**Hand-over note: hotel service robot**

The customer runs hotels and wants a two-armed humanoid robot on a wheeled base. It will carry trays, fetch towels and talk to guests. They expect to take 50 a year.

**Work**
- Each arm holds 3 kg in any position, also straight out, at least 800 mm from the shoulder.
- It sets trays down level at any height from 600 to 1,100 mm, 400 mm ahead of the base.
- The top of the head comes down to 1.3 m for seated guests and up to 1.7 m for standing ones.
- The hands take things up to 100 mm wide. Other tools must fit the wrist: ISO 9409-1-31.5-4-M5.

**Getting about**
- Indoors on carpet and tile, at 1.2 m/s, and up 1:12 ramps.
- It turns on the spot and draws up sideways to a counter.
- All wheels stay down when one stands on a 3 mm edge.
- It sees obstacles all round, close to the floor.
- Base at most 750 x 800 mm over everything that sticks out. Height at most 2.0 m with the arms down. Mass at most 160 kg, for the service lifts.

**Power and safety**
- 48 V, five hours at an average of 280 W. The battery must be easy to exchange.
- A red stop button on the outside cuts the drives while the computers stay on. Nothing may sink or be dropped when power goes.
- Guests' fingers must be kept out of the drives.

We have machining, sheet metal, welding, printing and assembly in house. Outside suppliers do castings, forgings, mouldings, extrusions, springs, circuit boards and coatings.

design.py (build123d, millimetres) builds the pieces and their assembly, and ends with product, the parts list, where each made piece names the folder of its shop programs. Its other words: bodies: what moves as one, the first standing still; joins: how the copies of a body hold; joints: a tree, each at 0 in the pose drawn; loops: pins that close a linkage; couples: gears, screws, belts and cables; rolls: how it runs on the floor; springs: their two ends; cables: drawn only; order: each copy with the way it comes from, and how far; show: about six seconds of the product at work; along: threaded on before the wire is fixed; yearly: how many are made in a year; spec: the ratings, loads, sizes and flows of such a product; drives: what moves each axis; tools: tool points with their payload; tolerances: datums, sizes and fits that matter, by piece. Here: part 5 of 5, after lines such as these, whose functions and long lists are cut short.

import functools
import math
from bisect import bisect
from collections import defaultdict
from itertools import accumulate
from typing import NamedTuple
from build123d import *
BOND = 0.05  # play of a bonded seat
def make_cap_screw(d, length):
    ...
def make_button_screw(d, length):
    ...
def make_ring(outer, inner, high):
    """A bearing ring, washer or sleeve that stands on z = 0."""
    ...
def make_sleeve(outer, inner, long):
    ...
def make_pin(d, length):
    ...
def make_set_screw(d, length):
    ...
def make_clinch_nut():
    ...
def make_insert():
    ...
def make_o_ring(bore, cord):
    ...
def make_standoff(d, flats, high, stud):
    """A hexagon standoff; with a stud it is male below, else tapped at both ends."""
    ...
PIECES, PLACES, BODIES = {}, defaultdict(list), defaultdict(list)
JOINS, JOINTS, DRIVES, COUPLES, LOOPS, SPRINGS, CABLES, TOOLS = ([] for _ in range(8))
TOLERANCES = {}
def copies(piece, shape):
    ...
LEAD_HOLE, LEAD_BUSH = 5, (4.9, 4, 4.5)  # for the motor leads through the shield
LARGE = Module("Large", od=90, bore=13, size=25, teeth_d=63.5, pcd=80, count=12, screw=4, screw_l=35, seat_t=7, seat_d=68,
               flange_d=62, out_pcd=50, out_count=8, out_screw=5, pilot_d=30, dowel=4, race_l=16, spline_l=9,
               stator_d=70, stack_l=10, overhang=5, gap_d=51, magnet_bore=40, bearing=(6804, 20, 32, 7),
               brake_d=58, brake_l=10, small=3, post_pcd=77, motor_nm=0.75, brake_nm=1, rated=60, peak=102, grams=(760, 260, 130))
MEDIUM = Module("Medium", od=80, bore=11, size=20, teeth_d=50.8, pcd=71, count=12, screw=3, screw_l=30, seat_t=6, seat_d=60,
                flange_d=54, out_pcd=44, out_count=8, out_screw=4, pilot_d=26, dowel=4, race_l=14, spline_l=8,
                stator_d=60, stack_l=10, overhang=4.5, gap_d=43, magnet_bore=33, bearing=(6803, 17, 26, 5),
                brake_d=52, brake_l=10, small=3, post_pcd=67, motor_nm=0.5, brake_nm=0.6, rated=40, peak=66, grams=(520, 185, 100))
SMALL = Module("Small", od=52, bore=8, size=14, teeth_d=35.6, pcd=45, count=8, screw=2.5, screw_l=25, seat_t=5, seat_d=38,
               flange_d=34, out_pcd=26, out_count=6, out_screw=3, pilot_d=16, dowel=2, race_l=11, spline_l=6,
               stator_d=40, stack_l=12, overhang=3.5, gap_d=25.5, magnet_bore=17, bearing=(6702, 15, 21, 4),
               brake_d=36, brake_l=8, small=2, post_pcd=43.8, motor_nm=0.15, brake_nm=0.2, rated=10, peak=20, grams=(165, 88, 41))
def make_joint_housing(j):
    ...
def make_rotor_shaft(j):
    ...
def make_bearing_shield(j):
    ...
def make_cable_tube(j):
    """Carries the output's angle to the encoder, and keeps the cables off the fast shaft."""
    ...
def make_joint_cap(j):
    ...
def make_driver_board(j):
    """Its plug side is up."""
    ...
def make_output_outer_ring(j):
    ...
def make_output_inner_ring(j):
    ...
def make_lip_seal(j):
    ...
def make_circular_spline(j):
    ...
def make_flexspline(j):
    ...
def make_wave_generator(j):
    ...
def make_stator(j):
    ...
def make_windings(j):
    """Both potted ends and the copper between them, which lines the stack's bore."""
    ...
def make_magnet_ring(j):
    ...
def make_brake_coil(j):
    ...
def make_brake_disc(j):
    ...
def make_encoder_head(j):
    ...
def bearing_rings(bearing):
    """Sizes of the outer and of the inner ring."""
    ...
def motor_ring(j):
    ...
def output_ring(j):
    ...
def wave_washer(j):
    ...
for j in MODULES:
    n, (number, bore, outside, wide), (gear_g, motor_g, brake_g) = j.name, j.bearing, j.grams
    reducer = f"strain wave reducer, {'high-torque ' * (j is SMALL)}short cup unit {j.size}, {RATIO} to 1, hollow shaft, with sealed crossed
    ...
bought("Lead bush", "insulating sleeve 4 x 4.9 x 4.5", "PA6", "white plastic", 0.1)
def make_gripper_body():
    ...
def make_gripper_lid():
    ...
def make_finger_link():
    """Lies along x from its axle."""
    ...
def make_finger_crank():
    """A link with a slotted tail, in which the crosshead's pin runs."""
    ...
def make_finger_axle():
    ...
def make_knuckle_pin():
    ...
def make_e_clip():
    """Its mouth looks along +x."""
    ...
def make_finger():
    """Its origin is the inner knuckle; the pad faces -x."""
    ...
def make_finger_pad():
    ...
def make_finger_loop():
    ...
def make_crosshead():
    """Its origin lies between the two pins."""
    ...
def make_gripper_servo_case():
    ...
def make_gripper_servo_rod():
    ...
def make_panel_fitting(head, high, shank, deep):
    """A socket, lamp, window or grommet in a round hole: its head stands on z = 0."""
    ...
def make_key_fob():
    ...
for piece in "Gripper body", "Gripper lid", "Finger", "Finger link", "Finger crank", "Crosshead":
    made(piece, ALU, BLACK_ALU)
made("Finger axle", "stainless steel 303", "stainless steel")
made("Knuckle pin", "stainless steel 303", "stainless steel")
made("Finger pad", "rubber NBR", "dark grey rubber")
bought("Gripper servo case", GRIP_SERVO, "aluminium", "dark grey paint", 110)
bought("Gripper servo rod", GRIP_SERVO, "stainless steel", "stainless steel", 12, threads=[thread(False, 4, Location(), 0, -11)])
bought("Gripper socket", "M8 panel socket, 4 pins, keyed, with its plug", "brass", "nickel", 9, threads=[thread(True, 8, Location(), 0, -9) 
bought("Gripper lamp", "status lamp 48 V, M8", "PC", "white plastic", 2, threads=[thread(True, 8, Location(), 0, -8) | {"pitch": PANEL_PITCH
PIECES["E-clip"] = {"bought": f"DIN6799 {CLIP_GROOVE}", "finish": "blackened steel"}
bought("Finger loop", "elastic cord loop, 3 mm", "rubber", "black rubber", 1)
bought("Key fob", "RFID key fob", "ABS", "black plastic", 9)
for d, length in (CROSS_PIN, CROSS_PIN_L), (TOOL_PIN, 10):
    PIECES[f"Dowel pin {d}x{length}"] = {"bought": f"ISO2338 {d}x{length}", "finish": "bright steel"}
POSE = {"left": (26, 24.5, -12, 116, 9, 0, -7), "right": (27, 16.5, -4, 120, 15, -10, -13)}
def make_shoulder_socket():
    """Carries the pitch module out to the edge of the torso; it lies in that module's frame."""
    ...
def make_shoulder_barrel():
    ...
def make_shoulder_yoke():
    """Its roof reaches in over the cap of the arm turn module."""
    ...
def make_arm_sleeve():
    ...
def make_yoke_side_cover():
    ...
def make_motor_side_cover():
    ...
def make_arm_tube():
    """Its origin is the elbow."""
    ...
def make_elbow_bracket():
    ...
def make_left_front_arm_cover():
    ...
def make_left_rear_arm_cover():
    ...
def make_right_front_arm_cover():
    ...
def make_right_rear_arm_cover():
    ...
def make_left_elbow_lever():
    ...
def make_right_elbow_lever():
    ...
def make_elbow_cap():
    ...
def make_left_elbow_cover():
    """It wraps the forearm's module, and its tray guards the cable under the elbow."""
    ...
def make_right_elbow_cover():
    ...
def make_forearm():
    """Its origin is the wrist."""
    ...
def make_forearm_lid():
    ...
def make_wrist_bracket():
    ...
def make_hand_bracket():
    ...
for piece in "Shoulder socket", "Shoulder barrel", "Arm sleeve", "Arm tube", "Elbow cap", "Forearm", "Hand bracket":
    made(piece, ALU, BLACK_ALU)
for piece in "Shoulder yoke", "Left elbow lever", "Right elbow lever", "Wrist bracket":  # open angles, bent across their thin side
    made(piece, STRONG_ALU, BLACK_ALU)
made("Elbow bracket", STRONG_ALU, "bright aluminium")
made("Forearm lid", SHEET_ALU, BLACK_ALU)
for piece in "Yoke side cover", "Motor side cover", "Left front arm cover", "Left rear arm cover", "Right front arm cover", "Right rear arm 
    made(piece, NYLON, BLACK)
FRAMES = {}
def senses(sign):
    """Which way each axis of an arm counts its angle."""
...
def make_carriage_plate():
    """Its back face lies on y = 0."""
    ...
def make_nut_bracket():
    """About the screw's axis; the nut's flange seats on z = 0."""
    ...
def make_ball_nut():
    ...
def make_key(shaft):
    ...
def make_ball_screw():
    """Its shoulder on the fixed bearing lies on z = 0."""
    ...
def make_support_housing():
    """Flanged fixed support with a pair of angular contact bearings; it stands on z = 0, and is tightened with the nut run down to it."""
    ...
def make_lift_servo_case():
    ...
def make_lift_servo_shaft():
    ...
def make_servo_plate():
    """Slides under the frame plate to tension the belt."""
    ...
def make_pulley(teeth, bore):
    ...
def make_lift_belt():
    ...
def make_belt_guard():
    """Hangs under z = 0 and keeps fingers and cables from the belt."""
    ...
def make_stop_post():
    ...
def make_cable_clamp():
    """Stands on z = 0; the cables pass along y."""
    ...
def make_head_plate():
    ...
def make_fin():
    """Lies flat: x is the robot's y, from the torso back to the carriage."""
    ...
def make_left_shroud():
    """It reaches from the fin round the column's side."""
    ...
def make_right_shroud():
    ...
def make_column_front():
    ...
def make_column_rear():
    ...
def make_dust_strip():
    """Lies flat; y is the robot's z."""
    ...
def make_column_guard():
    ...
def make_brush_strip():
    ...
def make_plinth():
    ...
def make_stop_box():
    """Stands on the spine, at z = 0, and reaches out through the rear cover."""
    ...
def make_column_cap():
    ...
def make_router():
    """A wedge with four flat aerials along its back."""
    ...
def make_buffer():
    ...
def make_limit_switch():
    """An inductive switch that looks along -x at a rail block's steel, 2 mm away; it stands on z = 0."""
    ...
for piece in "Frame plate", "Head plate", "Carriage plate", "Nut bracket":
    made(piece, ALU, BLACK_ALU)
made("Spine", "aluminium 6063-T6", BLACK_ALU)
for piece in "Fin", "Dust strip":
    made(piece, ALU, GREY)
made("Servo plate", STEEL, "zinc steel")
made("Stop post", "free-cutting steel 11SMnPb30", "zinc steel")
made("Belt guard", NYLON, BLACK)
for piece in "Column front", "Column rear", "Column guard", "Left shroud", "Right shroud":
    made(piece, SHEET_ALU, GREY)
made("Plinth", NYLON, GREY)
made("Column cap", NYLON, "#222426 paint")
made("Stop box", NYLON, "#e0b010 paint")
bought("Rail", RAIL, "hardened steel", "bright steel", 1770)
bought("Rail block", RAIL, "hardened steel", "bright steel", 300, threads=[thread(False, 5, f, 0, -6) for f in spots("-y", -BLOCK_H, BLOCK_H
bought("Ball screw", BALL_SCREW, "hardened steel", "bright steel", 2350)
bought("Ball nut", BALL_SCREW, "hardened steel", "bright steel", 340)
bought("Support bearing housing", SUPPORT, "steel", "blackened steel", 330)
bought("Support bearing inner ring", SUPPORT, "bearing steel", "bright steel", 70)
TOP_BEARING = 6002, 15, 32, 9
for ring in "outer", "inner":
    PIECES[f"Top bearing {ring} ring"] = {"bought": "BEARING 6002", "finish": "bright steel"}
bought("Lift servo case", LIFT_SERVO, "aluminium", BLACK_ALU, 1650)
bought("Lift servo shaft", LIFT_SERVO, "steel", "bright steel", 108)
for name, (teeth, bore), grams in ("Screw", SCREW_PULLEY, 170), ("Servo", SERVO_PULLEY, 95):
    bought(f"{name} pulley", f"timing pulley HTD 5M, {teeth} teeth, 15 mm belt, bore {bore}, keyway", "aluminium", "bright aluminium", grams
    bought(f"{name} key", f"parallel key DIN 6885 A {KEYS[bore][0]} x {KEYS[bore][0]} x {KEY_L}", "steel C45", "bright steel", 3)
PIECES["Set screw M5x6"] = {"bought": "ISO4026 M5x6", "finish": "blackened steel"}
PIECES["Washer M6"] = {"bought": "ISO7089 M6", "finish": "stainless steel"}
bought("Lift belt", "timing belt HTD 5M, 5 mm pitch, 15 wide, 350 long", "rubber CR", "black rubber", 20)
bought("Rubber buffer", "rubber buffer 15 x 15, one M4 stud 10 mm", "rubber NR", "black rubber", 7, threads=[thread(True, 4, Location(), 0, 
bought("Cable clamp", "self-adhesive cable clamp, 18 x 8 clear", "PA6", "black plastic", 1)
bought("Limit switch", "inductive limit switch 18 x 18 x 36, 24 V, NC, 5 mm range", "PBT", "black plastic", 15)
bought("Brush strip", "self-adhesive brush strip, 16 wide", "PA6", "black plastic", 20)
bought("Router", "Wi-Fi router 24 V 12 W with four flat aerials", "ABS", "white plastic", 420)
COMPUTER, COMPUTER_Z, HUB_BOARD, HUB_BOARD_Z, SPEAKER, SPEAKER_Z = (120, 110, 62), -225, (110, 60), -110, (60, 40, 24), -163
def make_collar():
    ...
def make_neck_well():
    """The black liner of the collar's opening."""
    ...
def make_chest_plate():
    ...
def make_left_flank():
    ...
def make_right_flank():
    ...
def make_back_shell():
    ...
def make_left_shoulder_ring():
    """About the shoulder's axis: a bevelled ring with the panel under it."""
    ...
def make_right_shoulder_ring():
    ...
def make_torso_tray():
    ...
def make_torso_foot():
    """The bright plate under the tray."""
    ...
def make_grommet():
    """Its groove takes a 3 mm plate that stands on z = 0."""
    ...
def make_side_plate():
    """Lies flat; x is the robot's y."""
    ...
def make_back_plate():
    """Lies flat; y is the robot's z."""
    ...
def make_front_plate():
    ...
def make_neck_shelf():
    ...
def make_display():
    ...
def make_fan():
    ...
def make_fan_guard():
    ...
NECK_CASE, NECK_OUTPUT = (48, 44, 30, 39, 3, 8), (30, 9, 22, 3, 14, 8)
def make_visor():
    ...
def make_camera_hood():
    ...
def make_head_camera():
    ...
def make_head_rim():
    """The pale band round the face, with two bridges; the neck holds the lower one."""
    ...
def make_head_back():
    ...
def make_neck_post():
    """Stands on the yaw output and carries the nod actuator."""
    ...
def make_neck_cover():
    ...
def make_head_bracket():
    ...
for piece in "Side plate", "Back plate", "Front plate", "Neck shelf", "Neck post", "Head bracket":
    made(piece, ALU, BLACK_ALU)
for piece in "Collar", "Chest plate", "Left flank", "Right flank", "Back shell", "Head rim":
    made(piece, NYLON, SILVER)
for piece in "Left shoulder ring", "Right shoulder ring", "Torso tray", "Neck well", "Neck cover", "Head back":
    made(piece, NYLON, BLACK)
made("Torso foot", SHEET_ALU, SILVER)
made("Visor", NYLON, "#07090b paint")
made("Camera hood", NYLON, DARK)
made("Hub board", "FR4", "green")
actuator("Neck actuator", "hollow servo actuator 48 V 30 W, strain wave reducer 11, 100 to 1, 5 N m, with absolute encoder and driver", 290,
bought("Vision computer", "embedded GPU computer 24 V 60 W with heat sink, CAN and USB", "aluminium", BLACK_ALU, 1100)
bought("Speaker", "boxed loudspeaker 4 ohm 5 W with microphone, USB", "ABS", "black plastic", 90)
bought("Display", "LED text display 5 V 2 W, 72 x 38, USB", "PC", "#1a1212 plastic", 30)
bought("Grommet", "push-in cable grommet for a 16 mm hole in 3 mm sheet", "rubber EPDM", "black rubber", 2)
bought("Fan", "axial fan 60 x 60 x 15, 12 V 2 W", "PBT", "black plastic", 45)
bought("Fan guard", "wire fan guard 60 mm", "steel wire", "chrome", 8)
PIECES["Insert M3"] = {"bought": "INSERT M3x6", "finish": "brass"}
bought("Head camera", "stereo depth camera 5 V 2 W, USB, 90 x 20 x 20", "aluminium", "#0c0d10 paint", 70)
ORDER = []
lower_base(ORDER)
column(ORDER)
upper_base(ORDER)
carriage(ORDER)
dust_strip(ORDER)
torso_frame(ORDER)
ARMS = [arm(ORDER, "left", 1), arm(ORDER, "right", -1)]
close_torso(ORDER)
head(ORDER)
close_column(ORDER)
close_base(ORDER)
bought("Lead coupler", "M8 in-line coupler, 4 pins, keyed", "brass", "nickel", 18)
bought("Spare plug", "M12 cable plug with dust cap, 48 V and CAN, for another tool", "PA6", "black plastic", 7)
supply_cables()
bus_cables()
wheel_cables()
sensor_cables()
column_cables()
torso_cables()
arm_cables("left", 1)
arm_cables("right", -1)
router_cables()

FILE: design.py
def posture(seconds, arms, grip, lift, neck, roll, steer=0):
    move = {"roll": roll, "lift": lift, "neck yaw": neck[0], "neck pitch": neck[1]}
    for corner, (sx, sy) in CORNERS.items():
        move |= {f"{corner} steering": -sx * sy * steer, f"{corner} swing": 0}
    for side, sign in ("left", 1), ("right", -1):
        move |= {name: sense * (angle - drawn) for name, sense, angle, drawn in zip(FRAMES[side][0], senses(sign), arms, POSE[side])} | {f"{side} grip": grip}
    return {"move": move, "seconds": seconds}


SHOW = [posture(1.3, (10, 35, 15, 110, -30, -15, 15), 0, 60, (30, -20), 400),
        posture(1.8, (-40, 8, -35, 50, 0, 10, 0), 0, -250, (0, 12), 400),
        posture(1, (-40, 8, -35, 50, 0, 10, 0), 14, -250, (0, 12), 400),
        posture(1.9, (-25, 18, -12, 90, 60, -20, 10), 14, 100, (-25, -15), 400, 42)]

if __name__ == "__main__":
    assembly = Compound(children=[
        *copies("Chassis plate", make_chassis_plate()),  # Chassis plate
        *copies("Chassis beam", make_chassis_beam()),  # Chassis beam
        *copies("Steering actuator case", make_actuator_case(*STEER_CASE)),  # Steering actuator case
        *copies("Steering actuator output", make_actuator_output(*STEER_OUTPUT)),  # Steering actuator output
        *copies("Cap screw M5x12", make_cap_screw(5, 12)),  # Cap screw M5x12
        *copies("Wheel carrier", make_wheel_carrier()),  # Wheel carrier
        *copies("Swing bush", make_swing_bush()),  # Swing bush
        *copies("Cable bush 10x14", make_ring(10 - BOND, 7, 14)),  # Cable bush 10x14
        *copies("Cap screw M5x16", make_cap_screw(5, 16)),  # Cap screw M5x16
        *copies("Swing arm", make_swing_arm()),  # Swing arm
        *copies("Trunnion washer", make_ring(35, 8.4, 2)),  # Trunnion washer
        *copies("Cap screw M8x16", make_cap_screw(8, 16)),  # Cap screw M8x16
        *copies("Hub motor stator", make_hub_motor_stator()),  # Hub motor stator
        *copies("Hub motor rim", make_hub_motor_rim()),  # Hub motor rim
        *copies("Tyre", make_tyre()),  # Tyre
        *copies("Damper body", make_damper_body()),  # Damper body
        *copies("Damper rod", make_damper_rod()),  # Damper rod
        *copies("Suspension spring", make_suspension_spring()),  # Suspension spring
        *copies("Eye washer", make_ring(15, 10, EYE_WASHER)),  # Eye washer
        *copies("Eye screw", make_shoulder_screw(10, EYE_PIN)),  # Eye screw
        *copies("Mirrored wheel carrier", make_mirrored_wheel_carrier()),  # Mirrored wheel carrier
        *copies("Mirrored swing arm", make_mirrored_swing_arm()),  # Mirrored swing arm
        *copies("Tier post", make_tier_post()),  # Tier post
        *copies("Cap screw M8x20", make_cap_screw(8, 20)),  # Cap screw M8x20
        *copies("Battery", make_unit(*UNITS["Battery"][1:])),  # Battery
        *copies("Base computer", make_unit(*UNITS["Base computer"][1:])),  # Base computer
        *copies("Lift driver", make_unit(*UNITS["Lift driver"][1:])),  # Lift driver
        *copies("Converter", make_unit(*UNITS["Converter"][1:])),  # Converter
        *copies("Contactor", make_unit(*UNITS["Contactor"][1:])),  # Contactor
        *copies("Safety relay", make_unit(*UNITS["Safety relay"][1:])),  # Safety relay
        *copies("Fuse block", make_unit(*UNITS["Fuse block"][1:])),  # Fuse block
        *copies("Wheel driver", make_unit(*UNITS["Wheel driver"][1:])),  # Wheel driver
        *copies("Cap screw M4x8", make_cap_screw(4, 8)),  # Cap screw M4x8
        *copies("Standoff M3x10", make_standoff(3, 5, 10, 6)),  # Standoff M3x10
        *copies("Power board", make_flat_board(*POWER_BOARD)),  # Power board
        *copies("Button screw M3x8", make_button_screw(3, 8)),  # Button screw M3x8
        *copies("Standoff M4x100", make_standoff(4, 7, 100, 8)),  # Standoff M4x100
        *copies("Lidar shelf", make_lidar_shelf()),  # Lidar shelf
        *copies("Lidar", make_lidar()),  # Lidar
        *copies("Button screw M4x10", make_button_screw(4, 10)),  # Button screw M4x10
        *copies("Standoff M5x145", make_standoff(5, 8, 145, 8)),  # Standoff M5x145
        *copies("Skirt", make_skirt()),  # Skirt
        *copies("Clinch nut", make_clinch_nut()),  # Clinch nut
        *copies("Ledge", make_ledge()),  # Ledge
        *copies("Waist band", make_waist_band()),  # Waist band
        *copies("Toe guard", make_toe_guard()),  # Toe guard
        *copies("Front sonar", make_oval_sensor(*SONAR, 4, 18)),  # Front sonar
        *copies("Side sonar", make_oval_sensor(*SONAR, 4, 18)),  # Side sonar
        *copies("Base camera", make_oval_sensor(*BASE_CAMERA, 6, 24)),  # Base camera
        *copies("Camera glass", make_camera_glass()),  # Camera glass
        *copies("Dock recess", make_dock_recess()),  # Dock recess
        *copies("Charging socket", make_panel_fitting(22, 6, 16, 14)),  # Charging socket
        *copies("Panel nut", make_ring(22, 16, 4)),  # Panel nut
        *copies("Reset button", make_panel_fitting(18, 2, 16, 25)),  # Reset button
        *copies("Stop button", make_stop_button()),  # Stop button
        *copies("Stop button nut", make_ring(30, 22, 6)),  # Stop button nut
        *copies("Main switch", make_main_switch()),  # Main switch
        *copies("Corner light", make_corner_light()),  # Corner light
        *copies("Button screw M5x10", make_button_screw(5, 10)),  # Button screw M5x10
        *copies("Frame plate", make_frame_plate()),  # Frame plate
        *copies("Support bearing housing", make_support_housing()),  # Support bearing housing
        *copies("Support bearing inner ring", make_ring(24, 15, 44)),  # Support bearing inner ring
        *copies("Cap screw M5x25", make_cap_screw(5, 25)),  # Cap screw M5x25
        *copies("Servo plate", make_servo_plate()),  # Servo plate
        *copies("Lift servo case", make_lift_servo_case()),  # Lift servo case
        *copies("Lift servo shaft", make_lift_servo_shaft()),  # Lift servo shaft
        *copies("Cap screw M5x14", make_cap_screw(5, 14)),  # Cap screw M5x14
        *copies("Washer M6", make_ring(12, 6.4, 1.6)),  # Washer M6
        *copies("Cap screw M6x16", make_cap_screw(6, 16)),  # Cap screw M6x16
        *copies("Stop post", make_stop_post()),  # Stop post
        *copies("Cap screw M6x25", make_cap_screw(6, 25)),  # Cap screw M6x25
        *copies("Rubber buffer", make_buffer()),  # Rubber buffer
        *copies("Spine", make_spine()),  # Spine
        *copies("Rail", make_rail()),  # Rail
        *copies("Rail block", make_rail_block()),  # Rail block
        *copies("Cap screw M5x20", make_cap_screw(5, 20)),  # Cap screw M5x20
        *copies("Limit switch", make_limit_switch()),  # Limit switch
        *copies("Cap screw M3x25", make_cap_screw(3, 25)),  # Cap screw M3x25
        *copies("Cable clamp", make_cable_clamp()),  # Cable clamp
        *copies("Cap screw M8x30", make_cap_screw(8, 30)),  # Cap screw M8x30
        *copies("Ball screw", make_ball_screw()),  # Ball screw
        *copies("Ball nut", make_ball_nut()),  # Ball nut
        *copies("Nut bracket", make_nut_bracket()),  # Nut bracket
        *copies("Cap screw M6x20", make_cap_screw(6, 20)),  # Cap screw M6x20
        *copies("Screw key", make_key(SCREW_PULLEY[1])),  # Screw key
        *copies("Screw pulley", make_pulley(*SCREW_PULLEY)),  # Screw pulley
        *copies("Set screw M5x6", make_set_screw(5, 6)),  # Set screw M5x6
        *copies("Servo key", make_key(SERVO_PULLEY[1])),  # Servo key
        *copies("Servo pulley", make_pulley(*SERVO_PULLEY)),  # Servo pulley
        *copies("Lift belt", make_lift_belt()),  # Lift belt
        *copies("Belt guard", make_belt_guard()),  # Belt guard
        *copies("Cap screw M4x12", make_cap_screw(4, 12)),  # Cap screw M4x12
        *copies("Cap screw M8x25", make_cap_screw(8, 25)),  # Cap screw M8x25
        *copies("Standoff M4x80", make_standoff(4, 7, 80, 8)),  # Standoff M4x80
        *copies("Standoff M4x65", make_standoff(4, 7, 65, 8)),  # Standoff M4x65
        *copies("Upper shell", make_upper_shell()),  # Upper shell
        *copies("Grommet", make_grommet()),  # Grommet
        *copies("Rod aerial", make_rod_aerial()),  # Rod aerial
        *copies("Aerial nut", make_ring(14, 7.9, 3)),  # Aerial nut
        *copies("Plinth", make_plinth()),  # Plinth
        *copies("Hatch", make_hatch()),  # Hatch
        *copies("Button screw M4x16", make_button_screw(4, 16)),  # Button screw M4x16
        *copies("Carriage plate", make_carriage_plate()),  # Carriage plate
        *copies("Fin", make_fin()),  # Fin
        *copies("Head plate", make_head_plate()),  # Head plate
        *copies("Top bearing outer ring", make_ring(*bearing_rings(TOP_BEARING)[0])),  # Top bearing outer ring
        *copies("Top bearing inner ring", make_ring(*bearing_rings(TOP_BEARING)[1])),  # Top bearing inner ring
        *copies("Dust strip", make_dust_strip()),  # Dust strip
        *copies("Button screw M4x12", make_button_screw(4, 12)),  # Button screw M4x12
        *copies("Back plate", make_back_plate()),  # Back plate
        *copies("Side plate", make_side_plate()),  # Side plate
        *copies("Fan", make_fan()),  # Fan
        *copies("Fan guard", make_fan_guard()),  # Fan guard
        *copies("Cap screw M4x25", make_cap_screw(4, 25)),  # Cap screw M4x25
        *copies("Neck shelf", make_neck_shelf()),  # Neck shelf
        *copies("Neck actuator case", make_actuator_case(*NECK_CASE)),  # Neck actuator case
        *copies("Neck actuator output", make_actuator_output(*NECK_OUTPUT)),  # Neck actuator output
        *copies("Cap screw M3x10", make_cap_screw(3, 10)),  # Cap screw M3x10
        *copies("Cap screw M4x16", make_cap_screw(4, 16)),  # Cap screw M4x16
        *copies("Hub board", make_flat_board(*HUB_BOARD)),  # Hub board
        *copies("Front plate", make_front_plate()),  # Front plate
        *copies("Vision computer", make_unit(*COMPUTER)),  # Vision computer
        *copies("Speaker", make_unit(*SPEAKER)),  # Speaker
        *copies("Shoulder socket", make_shoulder_socket()),  # Shoulder socket
        *copies("Large joint housing", make_joint_housing(LARGE)),  # Large joint housing
        *copies("Large motor stator", make_stator(LARGE)),  # Large motor stator
        *copies("Large motor windings", make_windings(LARGE)),  # Large motor windings
        *copies("Large rotor shaft", make_rotor_shaft(LARGE)),  # Large rotor shaft
        *copies("Large motor rotor", make_magnet_ring(LARGE)),  # Large motor rotor
        *copies("Large rotor bearing outer ring", make_ring(*bearing_rings(LARGE.bearing)[0])),  # Large rotor bearing outer ring
        *copies("Large rotor bearing inner ring", make_ring(*bearing_rings(LARGE.bearing)[1])),  # Large rotor bearing inner ring
        *copies("Large wave washer", make_ring(*wave_washer(LARGE))),  # Large wave washer
        *copies("Large bearing shield", make_bearing_shield(LARGE)),  # Large bearing shield
        *copies("Lead bush", make_ring(*LEAD_BUSH)),  # Lead bush
        *copies("Standoff M3x17", make_standoff(3, 5, 17, 8)),  # Standoff M3x17
        *copies("Large brake coil", make_brake_coil(LARGE)),  # Large brake coil
        *copies("Large brake disc", make_brake_disc(LARGE)),  # Large brake disc
        *copies("Large motor encoder ring", make_ring(*motor_ring(LARGE))),  # Large motor encoder ring
        *copies("Large encoder head", make_encoder_head(LARGE)),  # Large encoder head
        *copies("Cap screw M3x16", make_cap_screw(3, 16)),  # Cap screw M3x16
        *copies("Large O-ring", make_o_ring(LARGE.stator_d - 2, 1)),  # Large O-ring
        *copies("Large output bearing outer ring", make_output_outer_ring(LARGE)),  # Large output bearing outer ring
        *copies("Large circular spline", make_circular_spline(LARGE)),  # Large circular spline
        *copies("Large output lip seal", make_lip_seal(LARGE)),  # Large output lip seal
        *copies("Large output bearing inner ring", make_output_inner_ring(LARGE)),  # Large output bearing inner ring
        *copies("Large flexspline", make_flexspline(LARGE)),  # Large flexspline
        *copies("Large wave generator", make_wave_generator(LARGE)),  # Large wave generator
        *copies("Large cable tube", make_cable_tube(LARGE)),  # Large cable tube
        *copies("Large output encoder ring", make_ring(*output_ring(LARGE))),  # Large output encoder ring
        *copies("Large driver board", make_driver_board(LARGE)),  # Large driver board
        *copies("Standoff M3x6", make_standoff(3, 5, 6, 6)),  # Standoff M3x6
        *copies("Large joint cap", make_joint_cap(LARGE)),  # Large joint cap
        *copies("Button screw M3x5", make_button_screw(3, 5)),  # Button screw M3x5
        *copies("Cap screw M4x35", make_cap_screw(4, 35)),  # Cap screw M4x35
        *copies("Torso tray", make_torso_tray()),  # Torso tray
        *copies("Torso foot", make_torso_foot()),  # Torso foot
        *copies("Back shell", make_back_shell()),  # Back shell
        *copies("Left flank", make_left_flank()),  # Left flank
        *copies("Cap screw M3x8", make_cap_screw(3, 8)),  # Cap screw M3x8
        *copies("Right flank", make_right_flank()),  # Right flank
        *copies("Chest plate", make_chest_plate()),  # Chest plate
        *copies("Display", make_display()),  # Display
        *copies("Collar", make_collar()),  # Collar
        *copies("Neck well", make_neck_well()),  # Neck well
        *copies("Cap screw M3x12", make_cap_screw(3, 12)),  # Cap screw M3x12
        *copies("Left shoulder ring", make_left_shoulder_ring()),  # Left shoulder ring
        *copies("Right shoulder ring", make_right_shoulder_ring()),  # Right shoulder ring
        *copies("Shoulder barrel", make_shoulder_barrel()),  # Shoulder barrel
        *copies("Arm sleeve", make_arm_sleeve()),  # Arm sleeve
        *copies("Medium joint housing", make_joint_housing(MEDIUM)),  # Medium joint housing
        *copies("Medium motor stator", make_stator(MEDIUM)),  # Medium motor stator
        *copies("Medium motor windings", make_windings(MEDIUM)),  # Medium motor windings
        *copies("Medium rotor shaft", make_rotor_shaft(MEDIUM)),  # Medium rotor shaft
        *copies("Medium motor rotor", make_magnet_ring(MEDIUM)),  # Medium motor rotor
        *copies("Medium rotor bearing outer ring", make_ring(*bearing_rings(MEDIUM.bearing)[0])),  # Medium rotor bearing outer ring
        *copies("Medium rotor bearing inner ring", make_ring(*bearing_rings(MEDIUM.bearing)[1])),  # Medium rotor bearing inner ring
        *copies("Medium wave washer", make_ring(*wave_washer(MEDIUM))),  # Medium wave washer
        *copies("Medium bearing shield", make_bearing_shield(MEDIUM)),  # Medium bearing shield
        *copies("Medium brake coil", make_brake_coil(MEDIUM)),  # Medium brake coil
        *copies("Medium brake disc", make_brake_disc(MEDIUM)),  # Medium brake disc
        *copies("Medium motor encoder ring", make_ring(*motor_ring(MEDIUM))),  # Medium motor encoder ring
        *copies("Medium encoder head", make_encoder_head(MEDIUM)),  # Medium encoder head
        *copies("Medium O-ring", make_o_ring(MEDIUM.stator_d - 2, 1)),  # Medium O-ring
        *copies("Medium output bearing outer ring", make_output_outer_ring(MEDIUM)),  # Medium output bearing outer ring
        *copies("Medium circular spline", make_circular_spline(MEDIUM)),  # Medium circular spline
        *copies("Medium output lip seal", make_lip_seal(MEDIUM)),  # Medium output lip seal
        *copies("Medium output bearing inner ring", make_output_inner_ring(MEDIUM)),  # Medium output bearing inner ring
        *copies("Medium flexspline", make_flexspline(MEDIUM)),  # Medium flexspline
        *copies("Medium wave generator", make_wave_generator(MEDIUM)),  # Medium wave generator
        *copies("Medium cable tube", make_cable_tube(MEDIUM)),  # Medium cable tube
        *copies("Medium output encoder ring", make_ring(*output_ring(MEDIUM))),  # Medium output encoder ring
        *copies("Medium driver board", make_driver_board(MEDIUM)),  # Medium driver board
        *copies("Medium joint cap", make_joint_cap(MEDIUM)),  # Medium joint cap
        *copies("Cap screw M3x30", make_cap_screw(3, 30)),  # Cap screw M3x30
        *copies("Shoulder yoke", make_shoulder_yoke()),  # Shoulder yoke
        *copies("Yoke side cover", make_yoke_side_cover()),  # Yoke side cover
        *copies("Motor side cover", make_motor_side_cover()),  # Motor side cover
        *copies("Arm tube", make_arm_tube()),  # Arm tube

        *copies("Elbow bracket", make_elbow_bracket()),  # Elbow bracket
        *copies("Left front arm cover", make_left_front_arm_cover()),  # Left front arm cover
        *copies("Left rear arm cover", make_left_rear_arm_cover()),  # Left rear arm cover
        *copies("Left elbow lever", make_left_elbow_lever()),  # Left elbow lever
        *copies("Small joint housing", make_joint_housing(SMALL)),  # Small joint housing
        *copies("Small motor stator", make_stator(SMALL)),  # Small motor stator
        *copies("Small motor windings", make_windings(SMALL)),  # Small motor windings
        *copies("Small rotor shaft", make_rotor_shaft(SMALL)),  # Small rotor shaft
        *copies("Small motor rotor", make_magnet_ring(SMALL)),  # Small motor rotor
        *copies("Small rotor bearing outer ring", make_ring(*bearing_rings(SMALL.bearing)[0])),  # Small rotor bearing outer ring
        *copies("Small rotor bearing inner ring", make_ring(*bearing_rings(SMALL.bearing)[1])),  # Small rotor bearing inner ring
        *copies("Small wave washer", make_ring(*wave_washer(SMALL))),  # Small wave washer
        *copies("Small bearing shield", make_bearing_shield(SMALL)),  # Small bearing shield
        *copies("Standoff M2x15", make_standoff(2, 3.5, 15, 6)),  # Standoff M2x15
        *copies("Small brake coil", make_brake_coil(SMALL)),  # Small brake coil
        *copies("Small brake disc", make_brake_disc(SMALL)),  # Small brake disc
        *copies("Small motor encoder ring", make_ring(*motor_ring(SMALL))),  # Small motor encoder ring
        *copies("Small encoder head", make_encoder_head(SMALL)),  # Small encoder head
        *copies("Cap screw M2x14", make_cap_screw(2, 14)),  # Cap screw M2x14
        *copies("Small O-ring", make_o_ring(SMALL.stator_d - 2, 1)),  # Small O-ring
        *copies("Small output bearing outer ring", make_output_outer_ring(SMALL)),  # Small output bearing outer ring
        *copies("Small circular spline", make_circular_spline(SMALL)),  # Small circular spline
        *copies("Small output lip seal", make_lip_seal(SMALL)),  # Small output lip seal
        *copies("Small output bearing inner ring", make_output_inner_ring(SMALL)),  # Small output bearing inner ring
        *copies("Small flexspline", make_flexspline(SMALL)),  # Small flexspline
        *copies("Small wave generator", make_wave_generator(SMALL)),  # Small wave generator
        *copies("Cap screw M2.5x20", make_cap_screw(2.5, 20)),  # Cap screw M2.5x20
        *copies("Small cable tube", make_cable_tube(SMALL)),  # Small cable tube
        *copies("Small output encoder ring", make_ring(*output_ring(SMALL))),  # Small output encoder ring
        *copies("Small driver board", make_driver_board(SMALL)),  # Small driver board
        *copies("Standoff M2x6", make_standoff(2, 3.5, 6, 4)),  # Standoff M2x6
        *copies("Small joint cap", make_joint_cap(SMALL)),  # Small joint cap
        *copies("Cap screw M2x5", make_cap_screw(2, 5)),  # Cap screw M2x5
        *copies("Cap screw M2.5x25", make_cap_screw(2.5, 25)),  # Cap screw M2.5x25
        *copies("Elbow cap", make_elbow_cap()),  # Elbow cap
        *copies("Cap screw M2.5x10", make_cap_screw(2.5, 10)),  # Cap screw M2.5x10
        *copies("Left elbow cover", make_left_elbow_cover()),  # Left elbow cover
        *copies("Forearm", make_forearm()),  # Forearm
        *copies("Cable bush 16x5", make_ring(16 - BOND, 13, 5)),  # Cable bush 16x5
        *copies("Forearm lid", make_forearm_lid()),  # Forearm lid
        *copies("Cap screw M2.5x6", make_cap_screw(2.5, 6)),  # Cap screw M2.5x6
        *copies("Wrist bracket", make_wrist_bracket()),  # Wrist bracket
        *copies("Hand bracket", make_hand_bracket()),  # Hand bracket
        *copies("Dowel pin 5x10", make_pin(5, 10)),  # Dowel pin 5x10
        *copies("Gripper body", make_gripper_body()),  # Gripper body
        *copies("Gripper socket", make_panel_fitting(12, 14, 8, 9)),  # Gripper socket
        *copies("Gripper lamp", make_panel_fitting(11, 1.5, 8, 8)),  # Gripper lamp
        *copies("Gripper servo case", make_gripper_servo_case()),  # Gripper servo case
        *copies("Gripper servo rod", make_gripper_servo_rod()),  # Gripper servo rod
        *copies("Crosshead", make_crosshead()),  # Crosshead
        *copies("Dowel pin 4x30", make_pin(4, 30)),  # Dowel pin 4x30
        *copies("Finger", make_finger()),  # Finger
        *copies("Finger pad", make_finger_pad()),  # Finger pad
        *copies("Knuckle pin", make_knuckle_pin()),  # Knuckle pin
        *copies("Finger axle", make_finger_axle()),  # Finger axle
        *copies("Finger crank", make_finger_crank()),  # Finger crank
        *copies("E-clip", make_e_clip()),  # E-clip
        *copies("Finger link", make_finger_link()),  # Finger link
        *copies("Finger loop", make_finger_loop()),  # Finger loop
        *copies("Gripper lid", make_gripper_lid()),  # Gripper lid
        *copies("Key fob", make_key_fob()),  # Key fob
        *copies("Right front arm cover", make_right_front_arm_cover()),  # Right front arm cover
        *copies("Right rear arm cover", make_right_rear_arm_cover()),  # Right rear arm cover
        *copies("Right elbow lever", make_right_elbow_lever()),  # Right elbow lever
        *copies("Right elbow cover", make_right_elbow_cover()),  # Right elbow cover
        *copies("Neck post", make_neck_post()),  # Neck post
        *copies("Cable bush 14x3", make_ring(14 - BOND, 11, 3)),  # Cable bush 14x3
        *copies("Neck cover", make_neck_cover()),  # Neck cover
        *copies("Head bracket", make_head_bracket()),  # Head bracket
        *copies("Head rim", make_head_rim()),  # Head rim
        *copies("Head back", make_head_back()),  # Head back
        *copies("Visor", make_visor()),  # Visor
        *copies("Insert M3", make_insert()),  # Insert M3
        *copies("Camera hood", make_camera_hood()),  # Camera hood
        *copies("Head camera", make_head_camera()),  # Head camera
        *copies("Cap screw M3x18", make_cap_screw(3, 18)),  # Cap screw M3x18
        *copies("Column front", make_column_front()),  # Column front
        *copies("Brush strip", make_brush_strip()),  # Brush strip
        *copies("Column rear", make_column_rear()),  # Column rear
        *copies("Button screw M4x8", make_button_screw(4, 8)),  # Button screw M4x8
        *copies("Stop box", make_stop_box()),  # Stop box
        *copies("Column guard", make_column_guard()),  # Column guard
        *copies("Left shroud", make_left_shroud()),  # Left shroud
        *copies("Right shroud", make_right_shroud()),  # Right shroud
        *copies("Column cap", make_column_cap()),  # Column cap
        *copies("Router", make_router()),  # Router
        *copies("Service door", make_service_door()),  # Service door
        *copies("Lead coupler", make_sleeve(13, 6, 44)),  # Lead coupler
        *copies("Spare plug", make_sleeve(20, 4, 22)),  # Spare plug
    ])

product = {
    "name": "Wheeled dual-arm humanoid robot with lift column",
    "yearly": 50,
    "pieces": PIECES,
    "bodies": dict(BODIES),
    "joins": JOINS,
    "joints": JOINTS,
    "drives": DRIVES,
    "couples": COUPLES,
    "loops": LOOPS,
    "springs": SPRINGS,
    "tools": TOOLS,
    "tolerances": TOLERANCES,
    "rolls": {"along": [0, -1, 0], "wheels": WHEELS},
    # Supply rails
    #   48 V battery, 30 Ah, 60 A fuse; charged from the dock's socket through the fuse block, 20 A. The charger switches on once it senses the battery.
    #   48 V drives, 30 A: battery, contactor, power board (six fused outlets: four wheel drivers, lift driver, torso).
    #   24 V, 15 A: battery, fuse block (10 A), main switch, converter; feeds the safety relay, both computers and, through them, the sensors and the router.
    #   The red leads are single plus cores. Power board, converter and charging socket each have a black lead back to the battery's minus.
    #   48 V torso, 12 A: trunk through the column's loop to the hub board (fused outlets: each arm, each neck axis; 12 V for the fans, of which the left blows in and the right out).
    # Drives
    #   Hub motors, their brakes and encoders, and the steering actuators: one two-axis wheel driver a corner, a lead to each.
    #   Lift servo, brake and encoder: lift driver, one hybrid lead; the two limit switches go to its inputs.
    #   Arm motors, brakes and encoder heads: the driver board of each joint, three short leads; 48 V and CAN pass from board to board through the tubes. The 24 V brakes are held open at half duty.
    #   Leads that pass a tube have their contacts crimped on and get their plug housings after threading.
    #   Grippers: drivers of their own, on an outside lead that is spliced into the bus at the elbow's board. Neck actuators: drivers of their own, a lead each from the hub board.
    #   CAN: base computer, the four wheel drivers and the lift driver in a chain; vision computer to hub board.
    # Inputs and others
    #   Stop buttons: a contact of each, in series, in both channels of the safety relay, which drops the contactor and the lift driver's torque; every brake then shuts by its spring. The reset button arms it again.
    #   Lidars, sonars, base camera, corner lights, aerials, router's supply: base computer. Head camera, display, speaker, router: vision computer.
    "cables": CABLES,
    "order": ORDER,
    "show": SHOW,
    "spec": {"grams": 143000, "volts": 48, "watts": 280, "run_hours": 5},
}
